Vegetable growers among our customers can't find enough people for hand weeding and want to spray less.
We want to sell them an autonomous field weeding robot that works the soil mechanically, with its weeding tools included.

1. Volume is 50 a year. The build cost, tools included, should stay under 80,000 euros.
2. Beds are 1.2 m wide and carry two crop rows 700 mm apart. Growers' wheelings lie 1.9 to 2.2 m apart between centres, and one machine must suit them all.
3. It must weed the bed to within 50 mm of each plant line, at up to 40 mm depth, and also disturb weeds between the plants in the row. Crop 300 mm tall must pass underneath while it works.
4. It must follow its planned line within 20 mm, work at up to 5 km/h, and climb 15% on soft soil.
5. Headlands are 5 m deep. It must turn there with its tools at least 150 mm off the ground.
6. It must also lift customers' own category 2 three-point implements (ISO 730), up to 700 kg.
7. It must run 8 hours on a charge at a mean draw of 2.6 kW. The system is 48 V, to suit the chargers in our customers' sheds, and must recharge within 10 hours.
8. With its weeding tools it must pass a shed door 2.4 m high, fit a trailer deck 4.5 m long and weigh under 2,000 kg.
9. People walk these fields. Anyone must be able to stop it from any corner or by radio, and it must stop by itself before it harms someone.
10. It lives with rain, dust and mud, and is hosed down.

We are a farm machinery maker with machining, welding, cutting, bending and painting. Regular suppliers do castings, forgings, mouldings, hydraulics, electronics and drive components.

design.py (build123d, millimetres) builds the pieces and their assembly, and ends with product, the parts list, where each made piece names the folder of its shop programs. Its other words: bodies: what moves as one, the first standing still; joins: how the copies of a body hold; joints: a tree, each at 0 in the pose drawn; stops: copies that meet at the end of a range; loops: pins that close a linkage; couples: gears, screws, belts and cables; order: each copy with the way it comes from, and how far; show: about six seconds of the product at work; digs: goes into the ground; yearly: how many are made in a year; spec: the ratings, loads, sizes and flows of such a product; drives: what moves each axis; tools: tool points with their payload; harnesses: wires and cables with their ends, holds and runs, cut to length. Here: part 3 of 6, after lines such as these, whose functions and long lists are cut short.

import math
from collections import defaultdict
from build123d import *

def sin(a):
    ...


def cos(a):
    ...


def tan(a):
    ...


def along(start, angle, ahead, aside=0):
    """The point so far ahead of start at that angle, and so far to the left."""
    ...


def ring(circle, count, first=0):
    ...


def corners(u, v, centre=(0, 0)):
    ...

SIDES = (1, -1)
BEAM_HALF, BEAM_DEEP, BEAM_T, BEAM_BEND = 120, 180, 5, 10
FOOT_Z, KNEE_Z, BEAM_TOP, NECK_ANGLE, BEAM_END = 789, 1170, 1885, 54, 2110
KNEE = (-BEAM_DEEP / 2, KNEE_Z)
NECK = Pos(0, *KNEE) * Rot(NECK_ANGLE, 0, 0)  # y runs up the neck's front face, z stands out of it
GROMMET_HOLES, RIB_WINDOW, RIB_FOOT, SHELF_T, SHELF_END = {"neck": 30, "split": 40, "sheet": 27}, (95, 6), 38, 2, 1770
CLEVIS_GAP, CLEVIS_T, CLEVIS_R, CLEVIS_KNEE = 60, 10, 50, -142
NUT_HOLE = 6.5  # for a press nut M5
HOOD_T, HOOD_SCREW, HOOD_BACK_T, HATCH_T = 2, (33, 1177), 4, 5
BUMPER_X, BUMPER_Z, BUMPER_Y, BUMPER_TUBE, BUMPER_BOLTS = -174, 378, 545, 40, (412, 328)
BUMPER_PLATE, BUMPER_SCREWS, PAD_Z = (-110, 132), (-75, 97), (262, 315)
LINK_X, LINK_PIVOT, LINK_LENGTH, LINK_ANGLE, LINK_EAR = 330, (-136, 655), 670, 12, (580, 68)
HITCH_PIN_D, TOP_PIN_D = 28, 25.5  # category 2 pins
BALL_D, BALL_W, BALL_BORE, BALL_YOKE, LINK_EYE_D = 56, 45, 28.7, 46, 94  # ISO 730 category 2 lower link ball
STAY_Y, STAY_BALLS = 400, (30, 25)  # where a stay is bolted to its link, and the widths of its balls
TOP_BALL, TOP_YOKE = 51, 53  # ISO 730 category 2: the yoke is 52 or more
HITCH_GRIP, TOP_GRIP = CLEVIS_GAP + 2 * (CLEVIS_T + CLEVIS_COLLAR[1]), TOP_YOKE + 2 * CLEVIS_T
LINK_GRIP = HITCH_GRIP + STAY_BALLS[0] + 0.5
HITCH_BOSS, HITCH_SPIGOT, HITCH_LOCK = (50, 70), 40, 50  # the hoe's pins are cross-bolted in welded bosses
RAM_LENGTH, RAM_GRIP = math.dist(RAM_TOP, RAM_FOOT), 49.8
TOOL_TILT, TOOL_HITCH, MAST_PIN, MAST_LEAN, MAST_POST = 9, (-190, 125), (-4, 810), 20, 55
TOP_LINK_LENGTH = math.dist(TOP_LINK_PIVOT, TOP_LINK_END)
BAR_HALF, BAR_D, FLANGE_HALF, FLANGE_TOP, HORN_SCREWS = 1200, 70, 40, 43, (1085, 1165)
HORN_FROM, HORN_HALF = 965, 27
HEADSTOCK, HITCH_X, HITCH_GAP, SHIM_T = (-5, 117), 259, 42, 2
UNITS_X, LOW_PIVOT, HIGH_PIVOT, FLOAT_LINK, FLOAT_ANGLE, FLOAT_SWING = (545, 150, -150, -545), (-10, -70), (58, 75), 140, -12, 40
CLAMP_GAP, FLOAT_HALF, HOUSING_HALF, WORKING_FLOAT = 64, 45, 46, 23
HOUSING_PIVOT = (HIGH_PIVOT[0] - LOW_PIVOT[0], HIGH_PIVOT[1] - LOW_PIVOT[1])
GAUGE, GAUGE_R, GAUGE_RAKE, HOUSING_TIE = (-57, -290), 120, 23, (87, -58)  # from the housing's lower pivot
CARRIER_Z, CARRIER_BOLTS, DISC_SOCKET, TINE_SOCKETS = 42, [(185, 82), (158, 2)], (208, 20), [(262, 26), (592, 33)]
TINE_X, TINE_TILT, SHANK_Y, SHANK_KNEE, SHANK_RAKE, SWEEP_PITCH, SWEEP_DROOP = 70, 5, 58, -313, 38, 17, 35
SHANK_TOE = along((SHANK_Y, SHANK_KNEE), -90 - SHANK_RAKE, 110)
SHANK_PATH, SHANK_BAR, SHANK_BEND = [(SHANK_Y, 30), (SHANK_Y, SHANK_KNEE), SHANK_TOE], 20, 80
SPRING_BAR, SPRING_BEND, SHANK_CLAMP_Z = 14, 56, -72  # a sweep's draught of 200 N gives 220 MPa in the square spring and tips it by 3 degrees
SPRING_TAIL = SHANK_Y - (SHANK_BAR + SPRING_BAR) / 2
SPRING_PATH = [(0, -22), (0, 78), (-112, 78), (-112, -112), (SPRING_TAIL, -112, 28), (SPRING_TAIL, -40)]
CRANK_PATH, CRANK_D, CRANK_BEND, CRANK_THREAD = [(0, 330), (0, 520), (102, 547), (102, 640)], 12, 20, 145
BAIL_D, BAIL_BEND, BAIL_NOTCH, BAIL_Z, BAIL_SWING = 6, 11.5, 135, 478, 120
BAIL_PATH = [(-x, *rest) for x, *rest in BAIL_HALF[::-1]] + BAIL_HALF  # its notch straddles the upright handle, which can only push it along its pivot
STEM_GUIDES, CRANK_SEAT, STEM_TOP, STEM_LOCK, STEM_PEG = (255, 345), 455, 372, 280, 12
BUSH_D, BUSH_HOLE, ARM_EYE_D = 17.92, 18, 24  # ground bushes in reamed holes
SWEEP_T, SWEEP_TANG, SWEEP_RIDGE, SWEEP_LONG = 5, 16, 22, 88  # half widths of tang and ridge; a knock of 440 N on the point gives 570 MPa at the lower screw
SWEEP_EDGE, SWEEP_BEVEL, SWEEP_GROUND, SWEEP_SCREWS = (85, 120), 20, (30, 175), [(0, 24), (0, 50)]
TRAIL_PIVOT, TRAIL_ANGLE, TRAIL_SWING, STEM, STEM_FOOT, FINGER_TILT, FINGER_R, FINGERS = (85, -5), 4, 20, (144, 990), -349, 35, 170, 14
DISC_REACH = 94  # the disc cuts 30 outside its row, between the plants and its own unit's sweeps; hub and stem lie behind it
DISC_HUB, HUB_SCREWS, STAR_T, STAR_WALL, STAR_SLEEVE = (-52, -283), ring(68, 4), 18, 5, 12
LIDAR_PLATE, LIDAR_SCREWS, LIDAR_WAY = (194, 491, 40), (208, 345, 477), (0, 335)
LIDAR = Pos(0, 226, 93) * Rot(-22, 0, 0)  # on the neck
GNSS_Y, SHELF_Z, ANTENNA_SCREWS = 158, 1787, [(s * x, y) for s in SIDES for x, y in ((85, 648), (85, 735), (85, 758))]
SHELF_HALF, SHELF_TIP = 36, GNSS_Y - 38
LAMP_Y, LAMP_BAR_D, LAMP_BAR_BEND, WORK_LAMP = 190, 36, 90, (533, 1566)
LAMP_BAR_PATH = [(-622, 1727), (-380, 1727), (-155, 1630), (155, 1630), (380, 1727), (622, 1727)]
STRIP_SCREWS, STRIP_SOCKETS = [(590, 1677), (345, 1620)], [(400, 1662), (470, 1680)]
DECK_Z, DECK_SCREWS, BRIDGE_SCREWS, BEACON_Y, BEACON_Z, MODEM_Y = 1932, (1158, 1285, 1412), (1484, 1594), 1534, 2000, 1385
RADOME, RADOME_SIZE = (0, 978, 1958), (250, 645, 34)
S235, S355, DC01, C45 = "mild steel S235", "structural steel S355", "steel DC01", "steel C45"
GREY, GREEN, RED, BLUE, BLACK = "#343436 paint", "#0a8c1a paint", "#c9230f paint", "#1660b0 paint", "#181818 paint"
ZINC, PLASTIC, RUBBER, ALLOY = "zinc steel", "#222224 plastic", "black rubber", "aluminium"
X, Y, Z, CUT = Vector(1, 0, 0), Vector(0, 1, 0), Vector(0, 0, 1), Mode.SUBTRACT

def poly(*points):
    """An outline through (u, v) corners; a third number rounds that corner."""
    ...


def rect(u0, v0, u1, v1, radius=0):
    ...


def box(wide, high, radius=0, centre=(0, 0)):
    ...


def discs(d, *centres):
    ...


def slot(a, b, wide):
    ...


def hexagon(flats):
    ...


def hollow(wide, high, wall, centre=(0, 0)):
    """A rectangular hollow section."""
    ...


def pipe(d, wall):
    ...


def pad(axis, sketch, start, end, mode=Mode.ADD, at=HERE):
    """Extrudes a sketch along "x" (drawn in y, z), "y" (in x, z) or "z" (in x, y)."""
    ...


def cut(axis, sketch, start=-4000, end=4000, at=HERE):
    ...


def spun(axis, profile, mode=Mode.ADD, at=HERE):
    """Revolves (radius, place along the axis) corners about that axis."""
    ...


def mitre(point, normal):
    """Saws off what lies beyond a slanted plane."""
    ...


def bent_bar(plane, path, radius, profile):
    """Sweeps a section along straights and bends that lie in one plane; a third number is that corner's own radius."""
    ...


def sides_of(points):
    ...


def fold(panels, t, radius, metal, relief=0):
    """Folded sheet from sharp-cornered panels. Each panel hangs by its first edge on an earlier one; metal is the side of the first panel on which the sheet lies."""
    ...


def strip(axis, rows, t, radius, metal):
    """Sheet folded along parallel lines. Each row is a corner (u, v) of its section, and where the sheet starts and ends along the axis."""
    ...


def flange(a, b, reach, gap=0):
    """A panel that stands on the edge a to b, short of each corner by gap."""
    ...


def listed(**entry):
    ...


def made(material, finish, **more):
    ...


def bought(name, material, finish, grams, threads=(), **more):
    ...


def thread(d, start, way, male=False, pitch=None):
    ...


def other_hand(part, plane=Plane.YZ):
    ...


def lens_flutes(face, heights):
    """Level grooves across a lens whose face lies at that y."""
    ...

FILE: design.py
@made(S235, GREEN)
def make_bumper_bar():
    with BuildPart() as p:
        pad("x", hollow(BUMPER_TUBE, BUMPER_TUBE, 3), BUMPER_X - 25, BUMPER_PLATE[1] - 8)
        mitre((BUMPER_X, 0, 0), (-1, 1, 0))
        cut("y", discs(9, *[(x, 0) for x in BUMPER_SCREWS]))
    return p.part

@made(S235, GREEN)
def make_bumper_plate_left():
    inner, outer = BUMPER_PLATE
    with BuildPart() as p:
        strip("z", [(x, y, PAD_Z[0], BUMPER_Z + 22) for x, y in ((inner, -3), (outer, -3), (outer, 52))], 3, 3, Y)
        cut("y", discs(9, *[(x, BUMPER_Z) for x in BUMPER_SCREWS]) + discs(6.6, *[(x, sum(PAD_Z) / 2) for x in BUMPER_SCREWS]))
    return p.part


@made(S235, GREEN)
def make_bumper_plate_right():
    return other_hand(make_bumper_plate_left(), Plane.XZ)


PAD_HALF, PAD_SCREW = (BUMPER_PLATE[1] - BUMPER_PLATE[0]) / 2, (BUMPER_SCREWS[1] - BUMPER_SCREWS[0]) / 2


@bought("pressure-sensitive safety bumper 242 x 110 x 53 on an aluminium rail, its two contacts open at 25 N", "TPU", "#e8c414 plastic", 600,
        [thread(6, (side * PAD_SCREW, 0, sum(PAD_Z) / 2), Y * -14) for side in SIDES])
def make_bumper_pad():
    with BuildPart() as p:
        pad("x", poly((0, PAD_Z[0]), (0, PAD_Z[1]), (-110, PAD_Z[1], 22), (-110, PAD_Z[0], 5)), -PAD_HALF, PAD_HALF)
        pad("z", discs(16, *corners(PAD_HALF - 16, 32, (0, -52))), PAD_Z[0] - 5, PAD_Z[0])
        cut("y", discs(6, *[(side * PAD_SCREW, sum(PAD_Z) / 2) for side in SIDES]), -14, 0)
    return p.part


@bought("self-adhesive cable clip 40 long for a cable of 5", "PA6", "#e6e6e6 plastic", 4)
def make_bumper_clip():
    with BuildPart() as p:
        pad("x", poly((-8, 0), (8, 0), (6, 13, 4), (-6, 13, 4)), -20, 20)
        cut("x", discs(5.4, (0, 6)))
    return p.part


# ---------------------------------------------------------------- lift
@made(S355, GREY)
def make_lower_link():
    y, z = LINK_EAR
    with BuildPart() as p:
        pad("x", poly((0, -35), (LINK_LENGTH, -35), (LINK_LENGTH, 35), (y + 36, 35, 10), (y + 20, z + 22, 16), (y - 20, z + 22, 16), (y - 50, 35, 10), (0, 35)), -10, 10)
        cut("x", discs(LINK_EYE_D + 0.2, (0, 0), (LINK_LENGTH, 0)) + discs(16.2, LINK_EAR) + discs(20, (STAY_Y, 0)))
    return p.part


BALL_END = "weld-on ball end for a lower link, category 2, bore 28.7 x 45"


@bought(BALL_END, S355, GREY, 900)
def make_link_eye():
    with BuildPart() as p:
        spun("x", [(0, -17), (33, -17), (36, -10), (LINK_EYE_D / 2, -10), (LINK_EYE_D / 2, 10), (36, 10), (33, 17), (0, 17)])
        Sphere(BALL_D / 2 + 0.03, rotation=(0, 90, 0), mode=CUT)
    return p.part


@bought(BALL_END, "case-hardening steel 16MnCr5", ZINC, 450)
def make_link_ball():
    with BuildPart() as p:
        Sphere(BALL_D / 2, rotation=(0, 90, 0))
        pad("x", discs(BALL_D + 2), -BALL_W / 2, BALL_W / 2, Mode.INTERSECT)
        cut("x", discs(BALL_BORE))
    return p.part


@bought("lower link stabiliser: turnbuckle M20 with ball ends 28 and 20 and a lock nut, 380 to 440 long", C45, BLACK, 1700)
def make_link_stay():  # its front ball sits on the link's own pin, so lifting doesn't change its length
    front, rear = Pos(-LINK_GRIP / 2, 0, 0), Pos(-10 - STAY_BALLS[1] / 2, STAY_Y, 0)
    span = rear.position - front.position
    line, long = front * Rot(0, 0, -span.get_angle(Y)), span.length
    with BuildPart() as p:
        spun("y", [(0, 24), (7.5, 24), (7.5, 60), (10, 70), (10, 120), (14, 120), (14, 290), (10, 290), (10, long - 50), (7.5, long - 40), (7.5, long - 20), (0, long - 20)], at=line)
        for start, end in ((104, 120), (190, 220)):
            pad("y", hexagon(30), start, end, at=line * Rot(0, 30, 0))
        pad("x", discs(58) + discs(50, (long, 0)), -8, 8, at=line)
        for place, wide, bore in zip((front, rear), STAY_BALLS, (HITCH_PIN_D + 0.2, 20.2)):
            pad("x", discs(bore + 7), -wide / 2, wide / 2, at=place)
            cut("x", discs(bore), -wide, wide, place)
    return p.part


@bought("shoulder screw ISO 7379, 16 x 50, M12", "alloy steel 42CrMo4", ZINC, 125, [thread(12, (0, 0, -50), Z * -18, True)])
def make_shoulder_screw():
    with BuildPart() as p:
        spun("z", [(0, 11), (11, 11), (12, 10), (12, 0), (7.98, 0), (7.98, -50), (6, -50), (6, -68), (0, -68)])
        cut("z", hexagon(8), 5, 11)
    return p.part


@listed(bought="ISO7089 M12")
def make_washer():
    with BuildPart() as p:
        pad("z", pipe(24, 5.5), 0, 2.5)
    return p.part


@bought("self-adhesive round reflector 50", "acrylic", "#d8301c plastic", 8)
def make_link_reflector():
    with BuildPart() as p:
        pad("z", discs(50), 0, 4)
    return p.part


def pin_profile(d, grip):
    """A headed pin; zero is the head's underside."""
    return [(d / 2 + 4, -10), (d / 2 + 5, -9), (d / 2 + 5, 0), (d / 2, 0), (d / 2, grip + 17), (d / 2 - 3, grip + 20)]


def headed_pin(d, grip):
    profile = pin_profile(d, grip)
    spun("z", [(0, profile[0][1]), *profile, (0, profile[-1][1])])
    cut("x", discs(8.5, (0, grip + 4.5)))


@made(C45, ZINC)
def make_hitch_pin():
    with BuildPart() as p:
        headed_pin(HITCH_PIN_D, LINK_GRIP)
        spun("z", [(0, -10), (6, -10), (6, 14), (5.1, 14), (5.1, 20), (0, 23)], CUT)
    return p.part


@made(C45, ZINC)
def make_clevis_pin():
    with BuildPart() as p:
        headed_pin(HITCH_PIN_D, HITCH_GRIP)
    return p.part


@made(C45, ZINC)
def make_top_pin():
    with BuildPart() as p:
        headed_pin(TOP_PIN_D, TOP_GRIP)
    return p.part


LINCH_PIN = "linch pin 8 x 42 with spring ring clip, DIN 11023"


@bought(LINCH_PIN, C45, ZINC, 26)
def make_linch_pin():
    with BuildPart() as p:
        spun("x", [(0, -28), (2.5, -28), (4, -25), (4, 15), (0, 15)])
        pad("x", poly((-6, -4.48), (6, -4.48), (6, 9, 2), (-6, 9, 2)), 14.2, 31)
        for side in SIDES:
            cut("y", discs(2.9, (24.6, 5.3)), side * 5.1, side * 6)
    return p.part


@bought(LINCH_PIN, "spring steel", ZINC, 5, flexible=True)
def make_linch_ring():  # it comes on its pin, and is folded over the end of the hitch pin
    with BuildPart() as p:
        with Locations((5, 0, 5.3)):
            Torus(20.4, 1.25)
        cut("z", rect(10, -5.2, 40, 5.2))
    return p.part


CHAIN_PITCH, CHAIN_LINKS = 36, 9
EYE_REACH = LINK_X + HITCH_GRIP / 2 - LINK_GRIP - 10 - CHAIN_PITCH * CHAIN_LINKS / 2 - 7.3


@bought("long eye bolt M12 with collar", C45, ZINC, 140, [thread(12, (0, 0, 0), Z * -20, True)])
def make_eye_bolt():
    with BuildPart() as p:
        pad("z", discs(12), -20, EYE_REACH - 11)
        pad("z", hexagon(18), 0, 30)
        pad("x", pipe(32, 7), -4, 4, at=Pos(0, 0, EYE_REACH))
    return p.part


@bought("welded check chain 8 mm, nine links, with quick links at its ends", C45, ZINC, 480)
def make_check_chain():
    with BuildPart() as link:
        pad("z", slot((-12, 0), (12, 0), 28), -3.5, 3.5)
        cut("z", slot((-11.5, 0), (11.5, 0), 12.6))
        chamfer(link.edges().filter_by(Plane.XY), 2)
    with BuildPart() as p:
        add([Pos((k - CHAIN_LINKS // 2) * CHAIN_PITCH, 0, 0) * Rot(90 * (k + 1), 0, 0) * link.part for k in range(CHAIN_LINKS)])
    return p.part


ACTUATOR = "electric linear actuator 48 V 500 W, 10 kN, stroke 300, with ball screw, brake, limit switches, position sensor and a ball eye"


@bought(ACTUATOR, "aluminium A380", "#2c2c2e paint", 100)
def make_actuator_cap():
    with BuildPart() as p:
        pad("z", box(74, 74, 17), 70, 80)
        chamfer(p.edges().group_by(Axis.Z)[0], 2)
        cut("z", discs(35.1))
    return p.part


@bought(ACTUATOR, "aluminium 6063-T6", "#a9adb0 paint", 3900)
def make_actuator_tube():
    with BuildPart() as p:
        pad("z", box(72, 72, 16), 80, RAM_LENGTH - 130)
        cut("z", discs(6, *corners(36, 10), *corners(10, 36)))
        cut("z", discs(35.1))
    return p.part


@bought(ACTUATOR, "aluminium A380", "#2c2c2e paint", 4200)
def make_actuator_motor():
    with BuildPart() as p:
        pad("z", slot((0, 0), (0, 68), 84), -130, -66)
        chamfer(p.edges().group_by(Axis.Z)[-1], 9)
        pad("z", slot((0, 0), (0, 68), 88), -102, -97)
        pad("z", discs(70, (0, 73)), -290, -130)
    return p.part


@bought(ACTUATOR, C45, "chrome", 300)
def make_actuator_eye():  # its ball lets the actuator lean by 7 degrees with a link that is swung out
    with BuildPart() as p:
        pad("z", hexagon(27), -66, -52)
        pad("z", discs(17), -52, -14)
        pad("x", discs(42), -9, 9)
        pad("x", discs(23), -16, 16)
        cut("x", discs(16.1))
    return p.part


@bought(ACTUATOR, "stainless steel 304", "chrome", 2500)
def make_actuator_rod():
    with BuildPart() as p:
        pad("x", poly((-20, -20, 18), (20, -20, 18), (20, 50, 6), (-20, 50, 6)), -RAM_GRIP / 2, RAM_GRIP / 2)
        cut("y", rect(-10.4, -30, 10.4, 36))
        pad("z", discs(35), 50, 530)
        cut("x", discs(16.1))
    return p.part


TOP_LINK = "top link, category 2: turnbuckle with ball ends, self-locking screw and lock nut"


def ball_end(y):
    pad("x", discs(54, (y, 0)), -13, 13)
    pad("x", discs(36, (y, 0)), -TOP_BALL / 2, TOP_BALL / 2)
    cut("x", discs(TOP_PIN_D + 0.2, (y, 0)))


@bought(TOP_LINK, C45, BLACK, 2000)
def make_top_link():
    end = TOP_LINK_LENGTH
    with BuildPart() as p:
        spun("y", [(0, 125), (17, 125), (17, 165), (23, 185), (23, end - 125), (19, end - 95), (12.05, end - 95), (12.05, 260), (0, 260)])
    return p.part


@bought(TOP_LINK, C45, "chrome", 700)
def make_top_link_eye():
    with BuildPart() as p:
        pad("y", discs(24), 20, 125)
        ball_end(0)
    return p.part


@bought(TOP_LINK, C45, "chrome", 1100)
def make_top_link_spindle():
    with BuildPart() as p:
        pad("y", discs(24), 275, TOP_LINK_LENGTH - 20)
        ball_end(TOP_LINK_LENGTH)
    return p.part


# ---------------------------------------------------------------- toolbar, headstock and mast
@made(S355, RED)
def make_toolbar_tube():
    with BuildPart() as p:
        pad("x", pipe(BAR_D, 5), -BAR_HALF, BAR_HALF)
    return p.part


@made(S355, RED)
def make_toolbar_flange():
    half = (FLANGE_TOP - BAR_D / 2) / 2
    with BuildPart() as p:
        pad("x", box(2 * FLANGE_HALF, 2 * half), -BAR_HALF, BAR_HALF)
        cut("z", discs(8, *[(side * x, 0) for side in SIDES for x in HORN_SCREWS]))
    return p.part


@made(S235, RED)
def make_stand_horn():
    with BuildPart() as p:
        pad("y", poly((BAR_HALF, 0), (HORN_FROM, 0), (HORN_FROM, 84, 4), (1000, 84, 4), (1022, 48, 4), (1060, 52), (BAR_HALF, 45, 4)), -1.5, 1.5)
        cut("y", discs(26, (1037, 28)))
    return p.part


@made(S235, RED)
def make_horn_base():
    with BuildPart() as p:
        pad("z", rect(HORN_FROM, -HORN_HALF, BAR_HALF, HORN_HALF), 0, 3)
        cut("z", discs(9, *[(x, 0) for x in HORN_SCREWS]))
    return p.part


def toolbar_jaw(y, z):
    """The opening by which a clamp cheek hooks round both flanges of the toolbar. Its 1 of play lies toward the clamping screw."""
    cut("x", box(2 * FLANGE_HALF + 1, 2 * FLANGE_TOP + 1, centre=(0.45 * y, 0.45 * z)))
    cut("x", rect(-80, -32, 0, 32))


def pivot_bush(half):
    """The bolt clamps its ends, and the other link turns on it."""
    with BuildPart() as p:
        pad("x", discs(BUSH_D), -half, half)
        cut("x", discs(13))
    return p.part


@made("phosphor bronze", "bronze")
def make_clamp_bush():
    return pivot_bush(FLOAT_HALF - 4)


@made("phosphor bronze", "bronze")
def make_housing_bush():
    return pivot_bush(HOUSING_HALF)


@made("phosphor bronze", "bronze")
def make_arm_bush():
    return pivot_bush(HITCH_GAP / 2)


def hitch_cheek(front, t):
    pad("x", poly((-54, -62, 8), (120, -62, 20), (178, -50, 14), (160, 72, 14), (62, 88, 20), (38, 148, 8), *front, (-54, 46)), -t / 2, t / 2)
    toolbar_jaw(0, -1)
    cut("x", discs(13, TRAIL_PIVOT))


@made(S355, RED)
def make_hitch_cheek():
    y, z = TOOL_HITCH
    with BuildPart() as p:
        hitch_cheek([(y - 36, z + 38, 30), (y - 36, z - 26, 30)], 20)
        cut("x", discs(HITCH_SPIGOT + 0.4, TOOL_HITCH))
    return p.part


def hitch_boss_profiles():
    """Outside and bore, inward from the cheek's outer face."""
    (d, long), spigot, bore = HITCH_BOSS, HITCH_SPIGOT / 2, HITCH_PIN_D / 2
    face = (BALL_YOKE - CLEVIS_GAP) / 2  # the ball's shoulder
    return [(spigot - 1, face), (spigot, face + 1), (spigot, 20), (d / 2, 20), (d / 2, long - 1), (d / 2 - 1, long)], [(bore + 1, face), (bore, face + 1), (bore, long)]


@made(S355, RED)
def make_hitch_boss():
    outside, bore = hitch_boss_profiles()
    with BuildPart() as p:
        spun("z", outside + bore[::-1])
        cut("x", discs(8.2, (0, HITCH_LOCK)))
    return p.part


def hoe_pin_profile():
    """From the head inward. Zero is the cheek's outer face."""
    r, head, end = HITCH_PIN_D / 2 - 0.1, -(CLEVIS_GAP + BALL_YOKE) / 2, HITCH_BOSS[1] + 3
    return [(19, head - 8), (20, head - 7), (20, head), (r, head), (r, end - 3), (r - 3, end)]


@made(C45, RED)
def make_hoe_pin():
    profile = hoe_pin_profile()
    with BuildPart() as p:
        spun("z", [(0, profile[0][1]), *profile, (0, profile[-1][1])])
        cut("x", discs(8.2, (0, HITCH_LOCK)))
    return p.part


@made(S355, RED)
def make_arm_cheek():
    with BuildPart() as p:
        hitch_cheek([(-46, 148, 6), (-54, 70)], 8)
        cut("x", rect(HEADSTOCK[0] - 25.5, HEADSTOCK[1] - 25, HEADSTOCK[0] + 25.5 + SHIM_T, 200))
    return p.part


@made(S355, RED)
def make_headstock_lug():
    with BuildPart() as p:
        pad("y", rect(-HITCH_GAP / 2, -45, HITCH_GAP / 2, 28), -6, 6)
        cut("y", discs(17))
    return p.part


@made(DC01, ZINC)
def make_headstock_shim():  # fills the play with which the headstock drops between its lugs; a full bar takes a thinner one
    with BuildPart() as p:
        pad("y", rect(-19, -22, 19, 28, 3), -SHIM_T / 2, SHIM_T / 2)
        cut("y", slot((0, 0), (0, -40), 17))
    return p.part


def clamp_bridge(wide):
    with BuildPart() as p:
        pad("z", box(wide, 50), -6, 6)
        cut("z", discs(12))
    return p.part


@made(S355, RED)
def make_hitch_bridge():
    return clamp_bridge(HITCH_GAP)


@made(S235, RED)
def make_arm_stop():
    with BuildPart() as p:
        pad("x", discs(16), -HITCH_GAP / 2, HITCH_GAP / 2)
    return p.part


@made(S355, RED)
def make_headstock():  # solid: its ends pass the mast's torque to the lugs and bear the bolts' squeeze
    half = HITCH_X + HITCH_GAP / 2 - 1
    with BuildPart() as p:
        pad("x", box(50, 50), -half, half)
        cut("y", discs(17, (HITCH_X, 0), (-HITCH_X, 0)))
    return p.part


@made(S355, RED)
def make_mast_post():
    with BuildPart() as p:
        pad("z", box(MAST_POST, MAST_POST), -20, 320)
        mitre((0, 0, 0), (0, sin(MAST_LEAN), -cos(MAST_LEAN)))
    return p.part


@made(S355, RED)
def make_mast_foot():
    with BuildPart() as p:
        pad("z", box(110, 90, 8), 0, 12)
    return p.part


@made(S355, RED)
def make_mast_plate():
    with BuildPart() as p:
        pad("x", poly((68, 398), (120, 379), (222, 610, 100), (42, 780, 150), (22, 936, 24), (-32, 936, 24), (-36, 765, 60), (122, 590, 120)), -4, 4)
        cut("x", discs(TOP_PIN_D + 0.4, MAST_PIN, (-5, 908)))
    return p.part


@made(S235, RED)
def make_mast_web():
    with BuildPart() as p:
        strip("x", [(y, z, -MAST_POST / 2, MAST_POST / 2) for y, z in ((138, 455), (190, 600), (40, 745))], 5, 8, -Y)
    return p.part


# ---------------------------------------------------------------- hoe unit
@made(S355, RED)
def make_unit_cheek():
    (y0, z0), (y1, z1) = LOW_PIVOT, HIGH_PIVOT
    with BuildPart() as p:
        pad("x", poly((-54, -62, 6), (y0 - 12, z0 - 20, 12), (y0 + 14, z0 - 20, 12), (60, -50, 10), (y1 + 22, z1 + 20, 18), (y1 - 20, z1 + 20, 14), (10, 62, 10), (-54, 62, 8)), -4, 4)
        toolbar_jaw(1, 0)
        cut("x", discs(BUSH_HOLE, LOW_PIVOT, HIGH_PIVOT))
    return p.part


@made(S355, RED)
def make_unit_bridge():
    return clamp_bridge(CLAMP_GAP)


def float_link(web, side):
    """A channel whose two sides reach out to the pivots."""
    base = [(-FLOAT_HALF, 38, web), (FLOAT_HALF, 38, web), (FLOAT_HALF, 102, web), (-FLOAT_HALF, 102, web)]
    with BuildPart() as p:
        fold([base] + [[(x, y, z) for y, z in [(38, web), (102, web), *side]] for x in (FLOAT_HALF, -FLOAT_HALF)], 4, 4, Z * -web)
        cut("x", discs(13) + discs(BUSH_HOLE, (FLOAT_LINK, 0)))
    return p.part


@made(S235, RED)
def make_lower_float_link():
    """Its tail meets the toolbar's flange at the bottom of the travel, its hollow back at the top."""
    under = -FLANGE_TOP - LOW_PIVOT[1]
    tail = [along((0, 0), -FLOAT_ANGLE, y, under) for y in (-14, -28)]
    back = [along((0, 0), -FLOAT_SWING, y, under) for y in (FLANGE_HALF - LOW_PIVOT[0] + 6, FLANGE_HALF - LOW_PIVOT[0] - 12)]
    end = FLOAT_LINK
    return float_link(-48, [(102, -36), (end + 8, -15), (end + 16, -6), (end + 16, 7), (end + 7, 15), (end - 14, 15), *back, (8, 15), *tail, (-22, -10), (38, -36)])


@made(S235, RED)
def make_upper_float_link():
    end = FLOAT_LINK
    return float_link(28, [(102, 16), (end + 7, 15), (end + 15, 7), (end + 15, -7), (end + 7, -15), (-7, -15), (-15, -7), (-15, 7), (-7, 15), (38, 16)])


def on_gauge_stem(far):
    return along(GAUGE, 90 - GAUGE_RAKE, far)


@made(S235, RED)
def make_housing_plate():
    with BuildPart() as p:
        pad("x", poly((-26, 0, 18), (15, -66, 14), (96, -80, 14), (116, -31, 10), (172, -22, 14), (180, 50, 10), (212, 98, 14), (56, 178, 18), (15, 64, 20)), -3, 3)
        pad("x", slot(on_gauge_stem(CRANK_SEAT), on_gauge_stem(BAIL_Z), 24), -3, 3)
        cut("x", discs(13, (0, 0), HOUSING_PIVOT, HOUSING_TIE, *CARRIER_BOLTS, on_gauge_stem(STEM_LOCK)) + discs(BAIL_D + 0.5, on_gauge_stem(BAIL_Z)) + discs(9, (48, 92), (40, 66), (32, 40)))
    return p.part


@made(S235, RED)
def make_stem_guide():
    with BuildPart() as p:
        pad("z", box(2 * HOUSING_HALF, 56), -3, 3)
        cut("z", box(41, 41, 3))
    return p.part


@made(S235, ZINC)
def make_housing_spacer():
    return make_carrier_spacer()


@made(S235, RED)
def make_crank_seat():
    with BuildPart() as p:
        pad("z", box(2 * HOUSING_HALF, 36), -3, 3)
        cut("z", discs(CRANK_D + 0.5))
    return p.part


@made(S235, ZINC, threads=[thread(CRANK_D, (0, *CRANK_PATH[0]), Z * CRANK_THREAD, True)])
def make_depth_crank():
    with BuildPart() as p:
        bent_bar(Plane.YZ, CRANK_PATH, CRANK_BEND, discs(CRANK_D))
    return p.part


@made("stainless steel 304", "stainless steel")
def make_crank_bail():
    with BuildPart() as p:
        bent_bar(Plane.XZ, BAIL_PATH, BAIL_BEND, discs(BAIL_D))
    return p.part


@made(S235, BLACK)
def make_gauge_stem():
    with BuildPart() as p:
        pad("z", hollow(40, 40, 4), 142, STEM_TOP)
    return p.part


@made(S235, BLACK, threads=[thread(CRANK_D, (0, 0, STEM_TOP), Z * 12), thread(6, (STEM_PEG, 18, STEM_TOP + 6), Y * -36)])
def make_stem_nut():
    with BuildPart() as p:
        pad("z", box(36, 36, 2), STEM_TOP, STEM_TOP + 12)
        cut("z", discs(CRANK_D))
        cut("y", discs(6, (STEM_PEG, STEM_TOP + 6)))
    return p.part


@made(S355, BLACK)
def make_gauge_fork():
    with BuildPart() as p:
        strip("y", [(30, 142, -28, 28), (-52, 142, -28, 28), (-52, -26, -24, 24)], 10, 20, -Z)
        cut("x", discs(20.5))
    return p.part


GAUGE_WHEEL = "gauge wheel 240 x 65 with rubber tyre and two sealed ball bearings"


@bought(GAUGE_WHEEL, S235, "#a8281a paint", 1500)
def make_gauge_rim():
    half = [(12.55, 41.7), (24, 41.7), (28, 18), (80, 12), (88, 30), (94, 30)]
    with BuildPart() as p:
        spun("x", half + [(r, -x) for r, x in half[::-1]])
        pad("x", [Pos(*spot) * f for spot in ring(116, 5) for f in hexagon(13)], -21, 21)
    return p.part


@bought(GAUGE_WHEEL, "rubber NR", "#2a2a2a rubber", 1100)
def make_gauge_tyre():
    with BuildPart() as p:
        spun("x", [(94, -32), (GAUGE_R, -32, 16), (GAUGE_R, 32, 16), (94, 32)])
    return p.part


@bought("shoulder axle bolt M20 with a hexagon head", C45, ZINC, 540, [thread(20, (0, 0, -84), Z * -36, True)])
def make_gauge_axle():
    with BuildPart() as p:
        pad("z", hexagon(41), 0, 12)
        pad("z", discs(25), -84, 0)
        pad("z", discs(20), -120, -84)
    return p.part


@made(S235, BLUE)
def make_carrier_left():
    web = [(21, y, CARRIER_Z + z) for y, z in ((138, -70), (632, -36), (632, 36), (138, 70))]
    with BuildPart() as p:
        fold([web] + [flange(a, b, X * (HOUSING_HALF - 21), 1) for a, b in sides_of(web)[::2]], 3, 3, X)
        cut("x", discs(18.3, *CARRIER_BOLTS))
        for spot in [DISC_SOCKET] + TINE_SOCKETS:
            cut("x", box(40.4, 40.4, 8), at=Pos(0, *spot) * Rot(TINE_TILT, 0, 0))
    return p.part


@made(S235, BLUE)
def make_carrier_right():
    return other_hand(make_carrier_left())


@made(S235, BLUE)
def make_carrier_spacer():
    with BuildPart() as p:
        pad("x", pipe(18, 2.5), -HOUSING_HALF, HOUSING_HALF)
    return p.part


@made(S235, BLUE)
def make_tool_socket():
    with BuildPart() as p:
        pad("x", hollow(40, 40, 4.5), -44, 44)
        cut("z", discs(11), 0, 30)
    return p.part


def tool_bar(start, end):
    pad("x", hollow(30, 30, 4), start, end)


@made(S355, ZINC)
def make_tine_bar():
    with BuildPart() as p:
        tool_bar(-46, TINE_X + 16)
        cut("z", discs(20.5, (TINE_X, 0)))
        cut("y", discs(11, (TINE_X, 0)), 0, 20)
    return p.part


@made(S355, ZINC)
def make_spring_seat():
    with BuildPart() as p:
        pad("z", box(28, 28, 3), -2.5, 2.5)
        cut("z", rect(-SPRING_BAR / 2 - 0.3, -SPRING_BAR / 2 - 0.05, SPRING_BAR / 2 + 0.3, SPRING_BAR / 2 + 0.55))
    return p.part


@made("spring steel", BLACK)
def make_tine_spring():
    with BuildPart() as p:
        bent_bar(Plane.YZ, SPRING_PATH, SPRING_BEND, box(SPRING_BAR, SPRING_BAR))
    return p.part


@made(S355, ZINC)
def make_shank_clamp():
    """Its screw presses the shank onto the spring's tail."""
    half = [(SPRING_BAR / 2 + 0.3, SPRING_TAIL - SPRING_BAR / 2 - 0.05), (SPRING_BAR / 2 + 0.3, SHANK_Y - 12), (SHANK_BAR / 2 + 0.3, SHANK_Y - 12), (SHANK_BAR / 2 + 0.3, SHANK_Y + 11)]
    with BuildPart() as p:
        pad("z", rect(-23, SPRING_TAIL - 19, 23, SHANK_Y + 24, 5), -10, 10)
        cut("z", poly(*half, *[(-x, y) for x, y in half[::-1]]))
        cut("y", discs(10), SHANK_Y, 100)
    return p.part


@made(S355, ZINC)
def make_shank():
    with BuildPart() as p:
        bent_bar(Plane.YZ, SHANK_PATH, SHANK_BEND, box(SHANK_BAR, SHANK_BAR))
        cut("z", discs(8, *SWEEP_SCREWS), -30, 10, sweep_place())
    return p.part


def sweep_place():
    """On the front of the shank's toe: y runs up the shank, z stands out of it."""
    return Pos(0, *SHANK_TOE) * Rot(90 - SHANK_RAKE, 0, 0) * Pos(0, 0, SHANK_BAR / 2)


SWEEP_BACK = Rot(SWEEP_PITCH + SHANK_RAKE - 90, 0, 0) * Pos(0, -SWEEP_LONG, 0)


def sweep_edge(side):
    """Under a wing's cutting edge, with y along it."""
    return sweep_wing(side) * Rot(0, 0, -side * math.degrees(math.atan2(*SWEEP_EDGE)))


def sweep_wing(side):
    """The underside of a wing: side * x runs outward from its fold, y rearward from the point."""
    return SWEEP_BACK * Pos(side * SWEEP_RIDGE, 0, 0) * Rot(0, side * SWEEP_DROOP, 0)


@made("wear steel 450 HB", "#c4c6c8 paint")
def make_sweep():
    (out, behind), over = SWEEP_EDGE, SWEEP_T + 1
    on = lambda place, points: [(place * Pos(x, y, 0)).position for x, y in points]
    back = on(SWEEP_BACK, [(0, -30), (SWEEP_RIDGE, 0), (SWEEP_RIDGE, SWEEP_LONG), (-SWEEP_RIDGE, SWEEP_LONG), (-SWEEP_RIDGE, 0)])
    wings = [on(sweep_wing(side), [(side * x, y) for x, y in ((0, 0), (0, SWEEP_LONG - 10), (8, SWEEP_LONG - 10), (38, 102), (out, behind + 38), (out, behind))]) for side in SIDES]
    with BuildPart() as p:
        fold([back, [(side * SWEEP_TANG, y, 0) for side, y in ((1, 0), (-1, 0), (-1, 64), (1, 64))], *wings], SWEEP_T, 12, Z)
        cut("z", discs(9, *SWEEP_SCREWS), -1, over)
        for side in SIDES:
            cut("y", poly((side * 1, 0.5 - tan(SWEEP_BEVEL)), (side * 1, over), (side * (0.5 - over) / tan(SWEEP_BEVEL), over)), *SWEEP_GROUND, sweep_edge(side))
    return p.part


@made(S355, ZINC)
def make_disc_bar():
    with BuildPart() as p:
        tool_bar(-46, DISC_REACH)
    return p.part


@made(S355, ZINC)
def make_disc_stem():
    with BuildPart() as p:
        pad("x", slot((0, 0), DISC_HUB, 26), -6, 6)
        pad("x", box(42, 42, 6) + discs(44, DISC_HUB), -6, 6)
        cut("x", discs(16.5, DISC_HUB))
    return p.part


TOOL_HUB = "sealed tool hub with double-row ball bearing, stud M16"


@bought(TOOL_HUB, C45, ZINC, 280, [thread(16, (0, 0, 0), Z * 33, True)])
def make_tool_spindle():
    with BuildPart() as p:
        spun("z", [(0, 33), (8, 33), (8, -10), (10, -10), (10, -20), (17, -20), (17, -45), (0, -45)])
        pad("z", hexagon(30), -10, 0)
    return p.part


@bought(TOOL_HUB, C45, "#b7a62a paint", 600, [thread(8, (x, y, -60), Z * 10) for x, y in HUB_SCREWS])
def make_tool_hub():
    with BuildPart() as p:
        spun("z", [(10.05, -11), (25, -11, 4), (25, -50), (43, -50), (43, -60), (0, -60), (0, -45.1), (17.05, -45.1), (17.05, -19.9), (10.05, -19.9)])
        cut("z", discs(8, *HUB_SCREWS))
    return p.part


@bought("coulter disc 275 x 3, boron steel, ground edge", "wear steel 450 HB", "#2e2c28 paint", 1350)
def make_coulter_disc():
    with BuildPart() as p:
        spun("z", [(0, 0), (128, 0), (137.5, -1.3), (137.5, -1.7), (128, -3), (0, -3)])
        cut("z", discs(9, *HUB_SCREWS))
    return p.part


# ---------------------------------------------------------------- finger weeder
@made(S355, RED)
def make_trailing_arm():
    with BuildPart() as p:
        pad("y", hollow(40, 50, 3), -24, 1085)
        cut("x", discs(ARM_EYE_D + 0.2))
    return p.part


@made(S355, RED)
def make_arm_eye():
    with BuildPart() as p:
        pad("x", discs(ARM_EYE_D), 0.5 - HITCH_GAP / 2, HITCH_GAP / 2 - 0.5)
        cut("x", discs(BUSH_HOLE))
    return p.part


@made(S235, BLACK)
def make_arm_sleeve():
    with BuildPart() as p:
        pad("y", hollow(50, 60, 4.5), -40, 40)
        cut("z", discs(11), 0, 40)
    return p.part


@made(S235, BLACK)
def make_finger_crossbar():
    with BuildPart() as p:
        pad("x", hollow(40, 40, 3), -60, STEM[0] + 25)
    return p.part


@made(S235, BLACK)
def make_stem_sleeve():
    with BuildPart() as p:
        pad("z", hollow(50, 50, 4.5), -40, 40)
        cut("y", discs(11), 0, 40)
    return p.part


@made(S235, BLACK)
def make_finger_stem():
    with BuildPart() as p:
        pad("z", hollow(40, 40, 3), STEM_FOOT - 30, 315)
        mitre((0, 0, STEM_FOOT), (sin(FINGER_TILT), 0, -cos(FINGER_TILT)))
    return p.part


@made(S235, BLACK)
def make_finger_foot():
    with BuildPart() as p:
        pad("z", box(58, 48, 6), -20, 0)
        cut("z", discs(16))
    return p.part


@made("TPU", "#d6cc2c plastic")  # 55 Shore D: a finger gives 1.8 N for each mm at its tip
def make_finger_star():
    finger = [(71, -11, ()), (FINGER_R, -7.5, (7,)), (FINGER_R, 7.5, (7,)), (71, 11, ())]
    outline = [(*along((0, 0), 360 * k / FINGERS, far, aside), *radius) for k in range(FINGERS) for far, aside, radius in finger]
    pocket = [(45, 8.3), (66, 13), (68, 6.3), (FINGER_R - 6, 2.5)]
    with BuildPart() as p:
        extrude(poly(*outline), amount=-STAR_T, taper=3)
        spun("z", [(76, -STAR_T), (FINGER_R + 1, -11), (FINGER_R + 1, -STAR_T)], CUT)
        pockets = discs(82) + [Rot(0, 0, 360 * k / FINGERS) * poly(*[(far, -aside) for far, aside in pocket], *pocket[::-1])[0] for k in range(FINGERS)]
        extrude([Pos(0, 0, -STAR_T) * f for f in pockets], amount=STAR_T - STAR_WALL, taper=2, mode=CUT)  # cored out, as the mould takes no solid finger
        cut("z", discs(STAR_SLEEVE + 0.2, *HUB_SCREWS))
    return p.part


@made(S235, ZINC)
def make_star_sleeve():  # the screws clamp it, not the polyurethane
    with BuildPart() as p:
        pad("z", pipe(STAR_SLEEVE, 1.5), -STAR_T, 0)
    return p.part


@made(S235, BLACK)
def make_finger_disc():
    with BuildPart() as p:
        pad("z", discs(120), -3, 0)
        cut("z", discs(9, *HUB_SCREWS) + discs(36))
    return p.part


# ---------------------------------------------------------------- sensors and lamps on the neck
@made(S235, GREY)
def make_lidar_rail():
    with BuildPart() as p:
        pad("x", rect(LIDAR_PLATE[0], 0, LIDAR_PLATE[1], 28), -3, 3)
        cut("x", discs(6, *[(y, 16) for y in LIDAR_SCREWS]))
    return p.part


@made(S235, GREEN)
def make_lidar_plate():
    start, end, high = LIDAR_PLATE
    half = BEAM_HALF + 3
    with BuildPart() as p:
        strip("y", [(x, z, start, end) for x, z in ((-half, 3), (-half, high), (half, high), (half, 3))], 3, 3, X)
        cut("x", discs(6.6, *[(y, 16) for y in LIDAR_SCREWS]))
        cut("z", discs(GROMMET_HOLES["sheet"], LIDAR_WAY) + discs(4.5, *corners(70, 35, (0, 410))))
    return p.part


@made(S235, GREEN)
def make_lidar_cheek():
    screws = [tuple((LIDAR * Pos(0, y, 14)).position)[1:] for y in (0, 48)]
    with BuildPart() as p:
        pad("x", poly((200, LIDAR_PLATE[2]), (305, LIDAR_PLATE[2]), (296, 100, 12), (214, 132, 14)), -1.5, 1.5)
        cut("x", discs(6.6, *screws))
    return p.part


LIDAR_UNIT = "multi-layer outdoor safety lidar 24 V 10 W, Ethernet, with two opening contacts for its protective field"


@bought(LIDAR_UNIT, "aluminium A380", "#e4e4e4 paint", 500, [thread(6, (side * 76, y, 14), X * -12 * side) for side in SIDES for y in (0, 48)])
def make_lidar_base():
    with BuildPart() as p:
        pad("z", discs(132), 0, 28)
        pad("z", rect(-76, -14, 76, 66, 6), 0, 28)
        for side in SIDES:
            cut("x", discs(6, (0, 14), (48, 14)), side * 64, side * 76)
    return p.part


@bought(LIDAR_UNIT, "PC", PLASTIC, 450)
def make_lidar_head():
    with BuildPart() as p:
        spun("z", [(0, 28), (65, 28), (62, 102, 6), (0, 102)])
        for side in SIDES:
            pad("z", discs(12), 102, 104, at=Pos(0, side * 45, 0))
            cut("z", hexagon(4), 102, 104, Pos(0, side * 45, 0))
    return p.part


def on_antenna_plate(z):
    return KNEE[0] + (z - KNEE_Z) / tan(NECK_ANGLE) - 3 / sin(NECK_ANGLE), z

@made(S235, GREEN)
def make_antenna_plate():
    with BuildPart() as p:
        pad("z", rect(-106, 628, 106, 772, 4), 0, 3)
        cut("z", discs(5.5, *ANTENNA_SCREWS))
    return p.part


@made(S235, GREEN)
def make_antenna_gusset():
    under = SHELF_Z - 3
    with BuildPart() as p:
        pad("x", poly((SHELF_TIP, under), on_antenna_plate(under), on_antenna_plate(SHELF_Z - 92), (SHELF_TIP, SHELF_Z - 18)), -1.5, 1.5)
    return p.part


@made(S235, GREEN)
def make_antenna_shelf():
    with BuildPart() as p:
        pad("z", rect(-SHELF_HALF, SHELF_TIP, SHELF_HALF, on_antenna_plate(SHELF_Z - 3)[0]), SHELF_Z - 3, SHELF_Z)
        cut("z", discs(17, (0, GNSS_Y)) + discs(GROMMET_HOLES["sheet"], (0, GNSS_Y + 56)))
    return p.part


GNSS = "RTK satellite antenna, 5/8-11 mount"


@bought(GNSS, "ASA", "#e0a810 plastic", 300, [thread(15.9, (0, 0, 0), Z * 18, pitch=2.31)])
def make_antenna_base():
    with BuildPart() as p:
        spun("z", [(7.95, 0), (38, 0), (44, 16), (72, 22), (72, 38), (0, 38), (0, 18), (7.95, 18)])
        pad("z", discs(10, (0, 56)), 12, 22)
    return p.part


@bought(GNSS, "ASA", "#3a3a3c plastic", 120)
def make_antenna_dome():
    with BuildPart() as p:
        spun("z", [(0, 38), (70, 38), (68, 60, 16), (0, 64)])
    return p.part


@bought("hexagon bolt 5/8-11 UNC x 3/4", "stainless steel 304", "stainless steel", 60, [thread(15.9, (0, 0, 0), Z * -19, True, 2.31)])
def make_antenna_bolt():
    with BuildPart() as p:
        pad("z", hexagon(23.8), 0, 10)
        pad("z", discs(15.9), -19, 0)
    return p.part


@made(S235, GREY)
def make_lamp_bar():
    with BuildPart() as p:
        bent_bar(Plane.XZ, LAMP_BAR_PATH, LAMP_BAR_BEND, pipe(LAMP_BAR_D, 3))
    return p.part


LAMP_ON_NECK = tuple((NECK.inverse() * Pos(0, LAMP_Y, LAMP_BAR_PATH[2][1])).position)[1:]
LAMP_FOOT_SCREWS = [(side * x, LAMP_ON_NECK[0] - 30) for side in SIDES for x in (25, 85)]
LAMP_BAR_RISE = math.degrees(math.atan2(LAMP_BAR_PATH[4][1] - LAMP_BAR_PATH[3][1], LAMP_BAR_PATH[4][0] - LAMP_BAR_PATH[3][0]))


@bought("ribbed rubber sleeve 36 x 80, slit along its length", "rubber EPDM", "#2c2c2e rubber", 40)
def make_bar_sleeve():  # the slit, which is glued shut, is left out
    half = LAMP_BAR_RISE / 2
    with BuildPart() as p:
        bent_bar(Plane.XZ, [along((0, 0), 180 - half, 44), (0, 0), along((0, 0), half, 44)], LAMP_BAR_BEND, pipe(LAMP_BAR_D + 5, 2.5))
        for side in SIDES:
            for far in (21, 29, 37):
                pad("x", pipe(LAMP_BAR_D + 10, 4), side * far, side * (far + 4), at=Rot(0, -side * half, 0))
            for angle in (3, 9):
                pad("x", pipe(LAMP_BAR_D + 10, 4), -2, 2, at=Pos(0, 0, LAMP_BAR_BEND / cos(half)) * Rot(0, side * angle, 0) * Pos(0, 0, -LAMP_BAR_BEND))
    return p.part


@bought("ribbed tube plug 36", "LDPE", PLASTIC, 6)
def make_bar_plug():
    with BuildPart() as p:
        spun("z", [(0, -14), (LAMP_BAR_D / 2 - 4, -14), (LAMP_BAR_D / 2 - 2.96, -12), (LAMP_BAR_D / 2 - 2.96, 0), (LAMP_BAR_D / 2, 0), (LAMP_BAR_D / 2, 5, 3), (0, 5)])
    return p.part


@made(S235, GREY)
def make_lamp_bar_foot():
    y = LAMP_ON_NECK[0]
    with BuildPart() as p:
        pad("z", rect(-100, y - 40, 100, y + 29, 5), 0, 5)
        cut("z", discs(5.5, *LAMP_FOOT_SCREWS))
    return p.part


@made(S235, GREY)
def make_lamp_bar_saddle():
    y, z = LAMP_ON_NECK
    with BuildPart() as p:
        pad("x", poly((y - 24, 5), (y + 24, 5), (y + 20, z - 6), (y - 20, z - 6)), -3, 3)
        cut("x", discs(LAMP_BAR_D + 0.2, LAMP_ON_NECK))
    return p.part


@made(S235, GREY)
def make_lamp_carrier():
    x, top = WORK_LAMP[0], LAMP_BAR_PATH[0][1] - LAMP_BAR_D / 2
    with BuildPart() as p:
        pad("y", poly((612, top), (430, top), (430, 1690), (395, 1690), (295, 1600), (355, 1600), (435, 1661), (x - 22, 1661), (x - 22, 1618, 5), (x + 22, 1618, 5), (x + 22, 1663), (612, 1663)), -1.5, 1.5)
        cut("y", discs(5.5, *STRIP_SCREWS) + discs(9, (x, 1634)) + discs(14, *STRIP_SOCKETS))
    return p.part


@bought("LED light strip 24 V 6 W, left", "PC", "#ececec plastic", 280, [thread(5, (x, 0, z), Y * -12) for x, z in STRIP_SCREWS])
def make_light_strip_left():
    with BuildPart() as p:
        pad("y", poly((664, 1697), (393, 1697, 30), (276, 1594), (357, 1594), (437, 1656, 10), (615, 1658)), -22, 0)
        chamfer(p.faces().sort_by(Axis.Y)[0].edges(), 3)
        lens_flutes(-22, range(1606, 1690, 10))
        cut("y", discs(5, *STRIP_SCREWS), -12, 0)
    return p.part


@bought("LED light strip 24 V 6 W, right", "PC", "#ececec plastic", 280, [thread(5, (-x, 0, z), Y * -12) for x, z in STRIP_SCREWS])
def make_light_strip_right():
    return other_hand(make_light_strip_left())


WORK_LIGHT = "LED work lamp 24 V 24 W with bracket"


@bought(WORK_LIGHT, "aluminium A380", "#2c2c2e paint", 560, [thread(8, (0, 0, 68), Y * 14)])
def make_work_lamp():
    with BuildPart() as p:
        pad("y", box(96, 94, 22), -12, 62)
        chamfer(p.faces().sort_by(Axis.Y)[-1].edges(), 10)
        cut("x", [f for z in range(-24, 25, 12) for f in rect(34, z - 3, 70, z + 3)])
        pad("y", rect(-22, 40, 22, 84, 5), 0, 14)
        cut("y", discs(8, (0, 68)))
    return p.part


@bought(WORK_LIGHT, "PC", "#e8e8e8 plastic", 40)
def make_work_lamp_lens():
    with BuildPart() as p:
        pad("y", box(82, 80, 18), -19, -12)
        chamfer(p.faces().sort_by(Axis.Y)[0].edges(), 4)
        for x, z in [(x, z) for x in (-22, 0, 22) for z in (-22, 0, 22)]:
            spun("y", [(0, -19), (9, -19), (4, -17), (0, -17)], CUT, Pos(x, 0, z))
    return p.part


# ---------------------------------------------------------------- on top of the backbone
DECK_HALF, BRIDGE_ENDS = 139, (1465, 1612)
BEACON_HATCH = (0, 1962)
BEACON_HATCH_SCREWS = corners(80, 20, BEACON_HATCH)


@made(S235, GREY)
def make_deck_saddle():
    with BuildPart() as p:
        pad("x", poly((1146, 1857), (1435, 1857), (1435, 1897), (1610, 1897), (1610, 1922), (1146, 1922)), -8, 8)
        cut("x", discs(6, *[(y, 1910) for y in DECK_SCREWS + BRIDGE_SCREWS]))
    return p.part


@made(S235, GREEN)
def make_deck():
    top = [(x, y, DECK_Z) for x, y in ((-DECK_HALF, 800), (DECK_HALF, 800), (DECK_HALF, 1455), (-DECK_HALF, 1455))]
    skirt = [(1000, DECK_Z), (1455, DECK_Z), (1455, 1897), (1135, 1897), (1000, 1914)]
    with BuildPart() as p:
        fold([top] + [[(side * DECK_HALF, y, z) for y, z in skirt] for side in SIDES], 3, 3, -Z)
        fillet(p.edges().filter_by(Axis.Z).group_by(Axis.Y)[0], 125)
        cut("x", discs(6.6, *[(y, 1910) for y in DECK_SCREWS]))
        cut("z", discs(6.6, (0, 880), (0, 1080)) + discs(NUT_HOLE, (90, MODEM_Y), (-90, MODEM_Y)) + discs(GROMMET_HOLES["sheet"], RADOME[:2]))
    return p.part


def bridge_section():
    half = [(DECK_HALF, 1899), (DECK_HALF, BEACON_Z - 24), (DECK_HALF - 24, BEACON_Z)]
    return half + [(-x, z) for x, z in half[::-1]]


@made(S235, GREEN)
def make_beacon_wall():
    with BuildPart() as p:
        pad("y", poly(*[(*corner, 6) for corner in bridge_section()]), BRIDGE_ENDS[1], BRIDGE_ENDS[1] + 3)
        cut("y", box(120, 40, 8, BEACON_HATCH) + discs(NUT_HOLE, *BEACON_HATCH_SCREWS))
    return p.part


@made(DC01, GREEN)
def make_beacon_hatch():
    y, z = BRIDGE_ENDS[1] + 3, BEACON_HATCH[1]
    with BuildPart() as p:
        strip("x", [(*corner, -95, 95) for corner in ((y, z + 32), (y, z - 36), (y + 14, z - 36))], 2, 2, Y)
        cut("y", discs(5.5, *BEACON_HATCH_SCREWS))
    return p.part


@made(S235, GREEN)
def make_beacon_bridge():
    with BuildPart() as p:
        strip("y", [(*corner, *BRIDGE_ENDS) for corner in bridge_section()], 3, 3, -X)
        cut("x", discs(6.6, *[(y, 1910) for y in BRIDGE_SCREWS]))
        cut("z", discs(5.5, (45, BEACON_Y), (-45, BEACON_Y)) + discs(22, (0, BEACON_Y)))
    return p.part


def radome_body(inset=0):
    wide, long, high = RADOME_SIZE
    with BuildPart() as p:
        with BuildSketch():
            RectangleRounded(wide - 2 * inset, long - 2 * inset, 110 - inset)
        extrude(amount=high - inset, taper=12)
        fillet(p.edges().group_by(Axis.Z)[-1], 26 - inset)
    return p.part


RADOME_WALL = 2.5


@made("ABS", "#343436 plastic")
def make_radome():
    with BuildPart() as p:
        add(radome_body())
        add(radome_body(RADOME_WALL), mode=CUT)
    return p.part


@made("ABS", "#343436 plastic")
def make_radome_base():
    with BuildPart() as p:
        pad("z", box(*RADOME_SIZE[:2], 110), -6, 0)
        cut("z", discs(6.6, (0, 880 - RADOME[1]), (0, 1080 - RADOME[1])) + discs(14))
    return p.part


@bought("spacer 70 x 20 with M6 inserts", "PA6", PLASTIC, 85, [thread(6, (0, 0, 0), Z * 20)])
def make_radome_post():
    with BuildPart() as p:
        pad("z", pipe(70, 32), 0, 20)
    return p.part


@bought("satellite patch antenna 100 x 18, self-adhesive", "FR4", "#d8d8d0 plastic", 120)
def make_heading_antenna():
    with BuildPart() as p:
        spun("z", [(0, 0), (50, 0), (50, 6), (32, 6), (32, 18), (0, 18)])
    return p.part


MODEM = "outdoor 4G modem 24 V 5 W with whip aerial"


@bought(MODEM, "aluminium A380", "#3a3a3c paint", 700)
def make_modem():
    with BuildPart() as p:
        pad("z", slot((-90, 0), (90, 0), 20), 0, 4)
        pad("z", box(150, 84, 6), 0, 46)
        for z in (12, 24, 36):
            pad("z", box(158, 92, 8), z, z + 5)
        spun("z", [(0, 46), (12, 46), (7, 66), (0, 66)], at=Pos(-58, 0, 0))
        cut("z", discs(5.5, (90, 0), (-90, 0)))
    return p.part


@bought(MODEM, "TPU", "#1f7fe0 plastic", 15)
def make_modem_aerial():
    with BuildPart() as p:
        spun("z", [(0, 66), (6, 66), (4.5, 134, 3), (0, 134)])
    return p.part


BEACON = "LED beacon 24 V 10 W"


@bought(BEACON, "PA6-GF30", PLASTIC, 250, [thread(5, (side * 45, 0, 0), Z * 12) for side in SIDES])
def make_beacon_base():
    with BuildPart() as p:
        spun("z", [(0, 0), (66, 0), (64, 22), (0, 22)])
        cut("z", discs(5, (45, 0), (-45, 0)), 0, 12)
    return p.part


@bought(BEACON, "PC", "#e2553a plastic", 150)
def make_beacon_lens():
    ribs = [corner for k in range(3) for corner in ((57 - k * 2, 40 + k * 20), (55 - k * 2, 43 + k * 20))]
    with BuildPart() as p:
        spun("z", [(0, 22), (57, 22), *ribs, (50, 100, 7), (0, 100)])
    return p.part


STACK_LIGHT = "three-colour stack light with 90 dB sounder, 24 V 4 W, M20 foot"  # the sounder lies in its base
M20_FOOT = [thread(20, (0, 0, 0), Z * -12, True, 1.5)]


@bought(STACK_LIGHT, "PC", PLASTIC, 160, M20_FOOT)
def make_stack_base():
    with BuildPart() as p:
        spun("z", [(0, -12), (10, -12), (10, 0), (29, 0), (29, 76), (0, 76)])
    return p.part


def stack_tier(high):
    with BuildPart() as p:
        spun("z", [(0, 0), (28, 0), (28, high - 1), (27, high), (0, high)])
    return p.part


@bought(STACK_LIGHT, "PC", "#d0343a plastic", 50)
def make_stack_red():
    return stack_tier(39)


@bought(STACK_LIGHT, "PC", "#e08a30 plastic", 50)
def make_stack_amber():
    return stack_tier(39)


@bought(STACK_LIGHT, "PC", "#2fb84a plastic", 50)
def make_stack_green():
    return stack_tier(39)


@bought(STACK_LIGHT, "PC", PLASTIC, 10)
def make_stack_cap():
    return stack_tier(8)


@bought("stub antenna 868 MHz for the radio stop, M20 foot", "ASA", "#303032 plastic", 180, M20_FOOT)
def make_stub_antenna():
    with BuildPart() as p:
        spun("z", [(0, -12), (10, -12), (10, 0), (40, 0), (36, 8), (33, 75, 6), (0, 75)])
    return p.part


# ---------------------------------------------------------------- terminals
TERMINALS = {"Hoe": ((-30, -452, 72), (120, 262)), "Drive": ((110, -204, 4), (160, 275))}  # back face on the console, size


@made(S235, GREY)
def make_console_arm():
    with BuildPart() as p:
        strip("y", [(x, z, -600, HOOD_T - HOOD_BACK_T - HATCH_T) for x, z in ((-42, -36), (-42, 0), (42, 0), (42, -36))], 3, 3, X)
        cut("z", discs(18, (0, -575), (-20, -422), (-20, -482)) + box(6, 10, centre=(2.5, -310)) + box(6, 10, centre=(17.5, -310)))
    return p.part


@made(S235, GREY)
def make_terminal_bridge():
    x, y, z = TERMINALS["Hoe"][0]
    with BuildPart() as p:
        strip("x", [(y + dy, h, -36, 20) for dy, h in ((-60, 0), (-60, z), (60, z), (60, 0))], 3, 3, Y)
        cut("z", discs(5.5, (x + 10, y + 30), (x + 10, y - 30)))
    return p.part


@made(S235, GREY)
def make_terminal_plate():
    x, y, z = TERMINALS["Drive"][0]
    with BuildPart() as p:
        pad("z", rect(-25, y - 45, x + 30, y + 45, 8), 0, z)
        cut("z", discs(5.5, (x + 10, y + 30), (x + 10, y - 30)))
    return p.part


TERMINAL_THREADS = [thread(5, (10, y, 0), Z * 12) for y in (30, -30)]


def terminal(which, deep):
    wide, long = TERMINALS[which][1]
    pad("z", box(wide - 30, long - 40, 14), 0, deep - 22)
    pad("z", box(wide, long, 18), deep - 22, deep)
    for side in SIDES:  # crowned rails beside the screen
        pad("x", poly((18 - long / 2, deep), (0, deep + 12, 400), (long / 2 - 18, deep)), side * (wide / 2 - 12), side * (wide / 2 - 1))
    cut("z", box(wide - 40, long - 80, 3), deep - 3, deep)
    cut("z", discs(5, (10, 30), (10, -30)), 0, 12)


def terminal_screen(which):
    wide, long = TERMINALS[which][1]
    with BuildPart() as p:
        pad("z", box(wide - 40, long - 80, 3), -3, -1)
    return p.part


@bought("implement terminal 7 inch with soft keys, 24 V 8 W", "PC-ABS", "#8e9092 plastic", 900, TERMINAL_THREADS)
def make_hoe_terminal():
    with BuildPart() as p:
        terminal("Hoe", 52)
        pad("z", discs(11, *[(x, side * 110) for side in SIDES for x in range(-40, 41, 16)]), 52, 54)
        spun("z", [(0, 52), (13, 52), (11, 70, 3), (0, 70)], at=Pos(-32, 112, 0))  # dial
    return p.part


@bought("implement terminal 7 inch with soft keys, 24 V 8 W", "PC", "#23253c plastic", 80)
def make_hoe_screen():
    return terminal_screen("Hoe")


@bought("touch terminal 9 inch, 24 V 12 W", "PC-ABS", "#c9cacb plastic", 1200, TERMINAL_THREADS)
def make_drive_terminal():
    with BuildPart() as p:
        terminal("Drive", 64)
        pad("z", discs(16, (25, -116)), 64, 76)
    return p.part


@bought("touch terminal 9 inch, 24 V 12 W", "PC", "#23253c plastic", 120)
def make_drive_screen():
    return terminal_screen("Drive")


# ---------------------------------------------------------------- building up
PLACES, BODIES = defaultdict(list), defaultdict(list, frame=[])
JOINS, JOINTS, LOOPS, STOPS, COUPLES, DRIVES = [], [], [], [], [], []
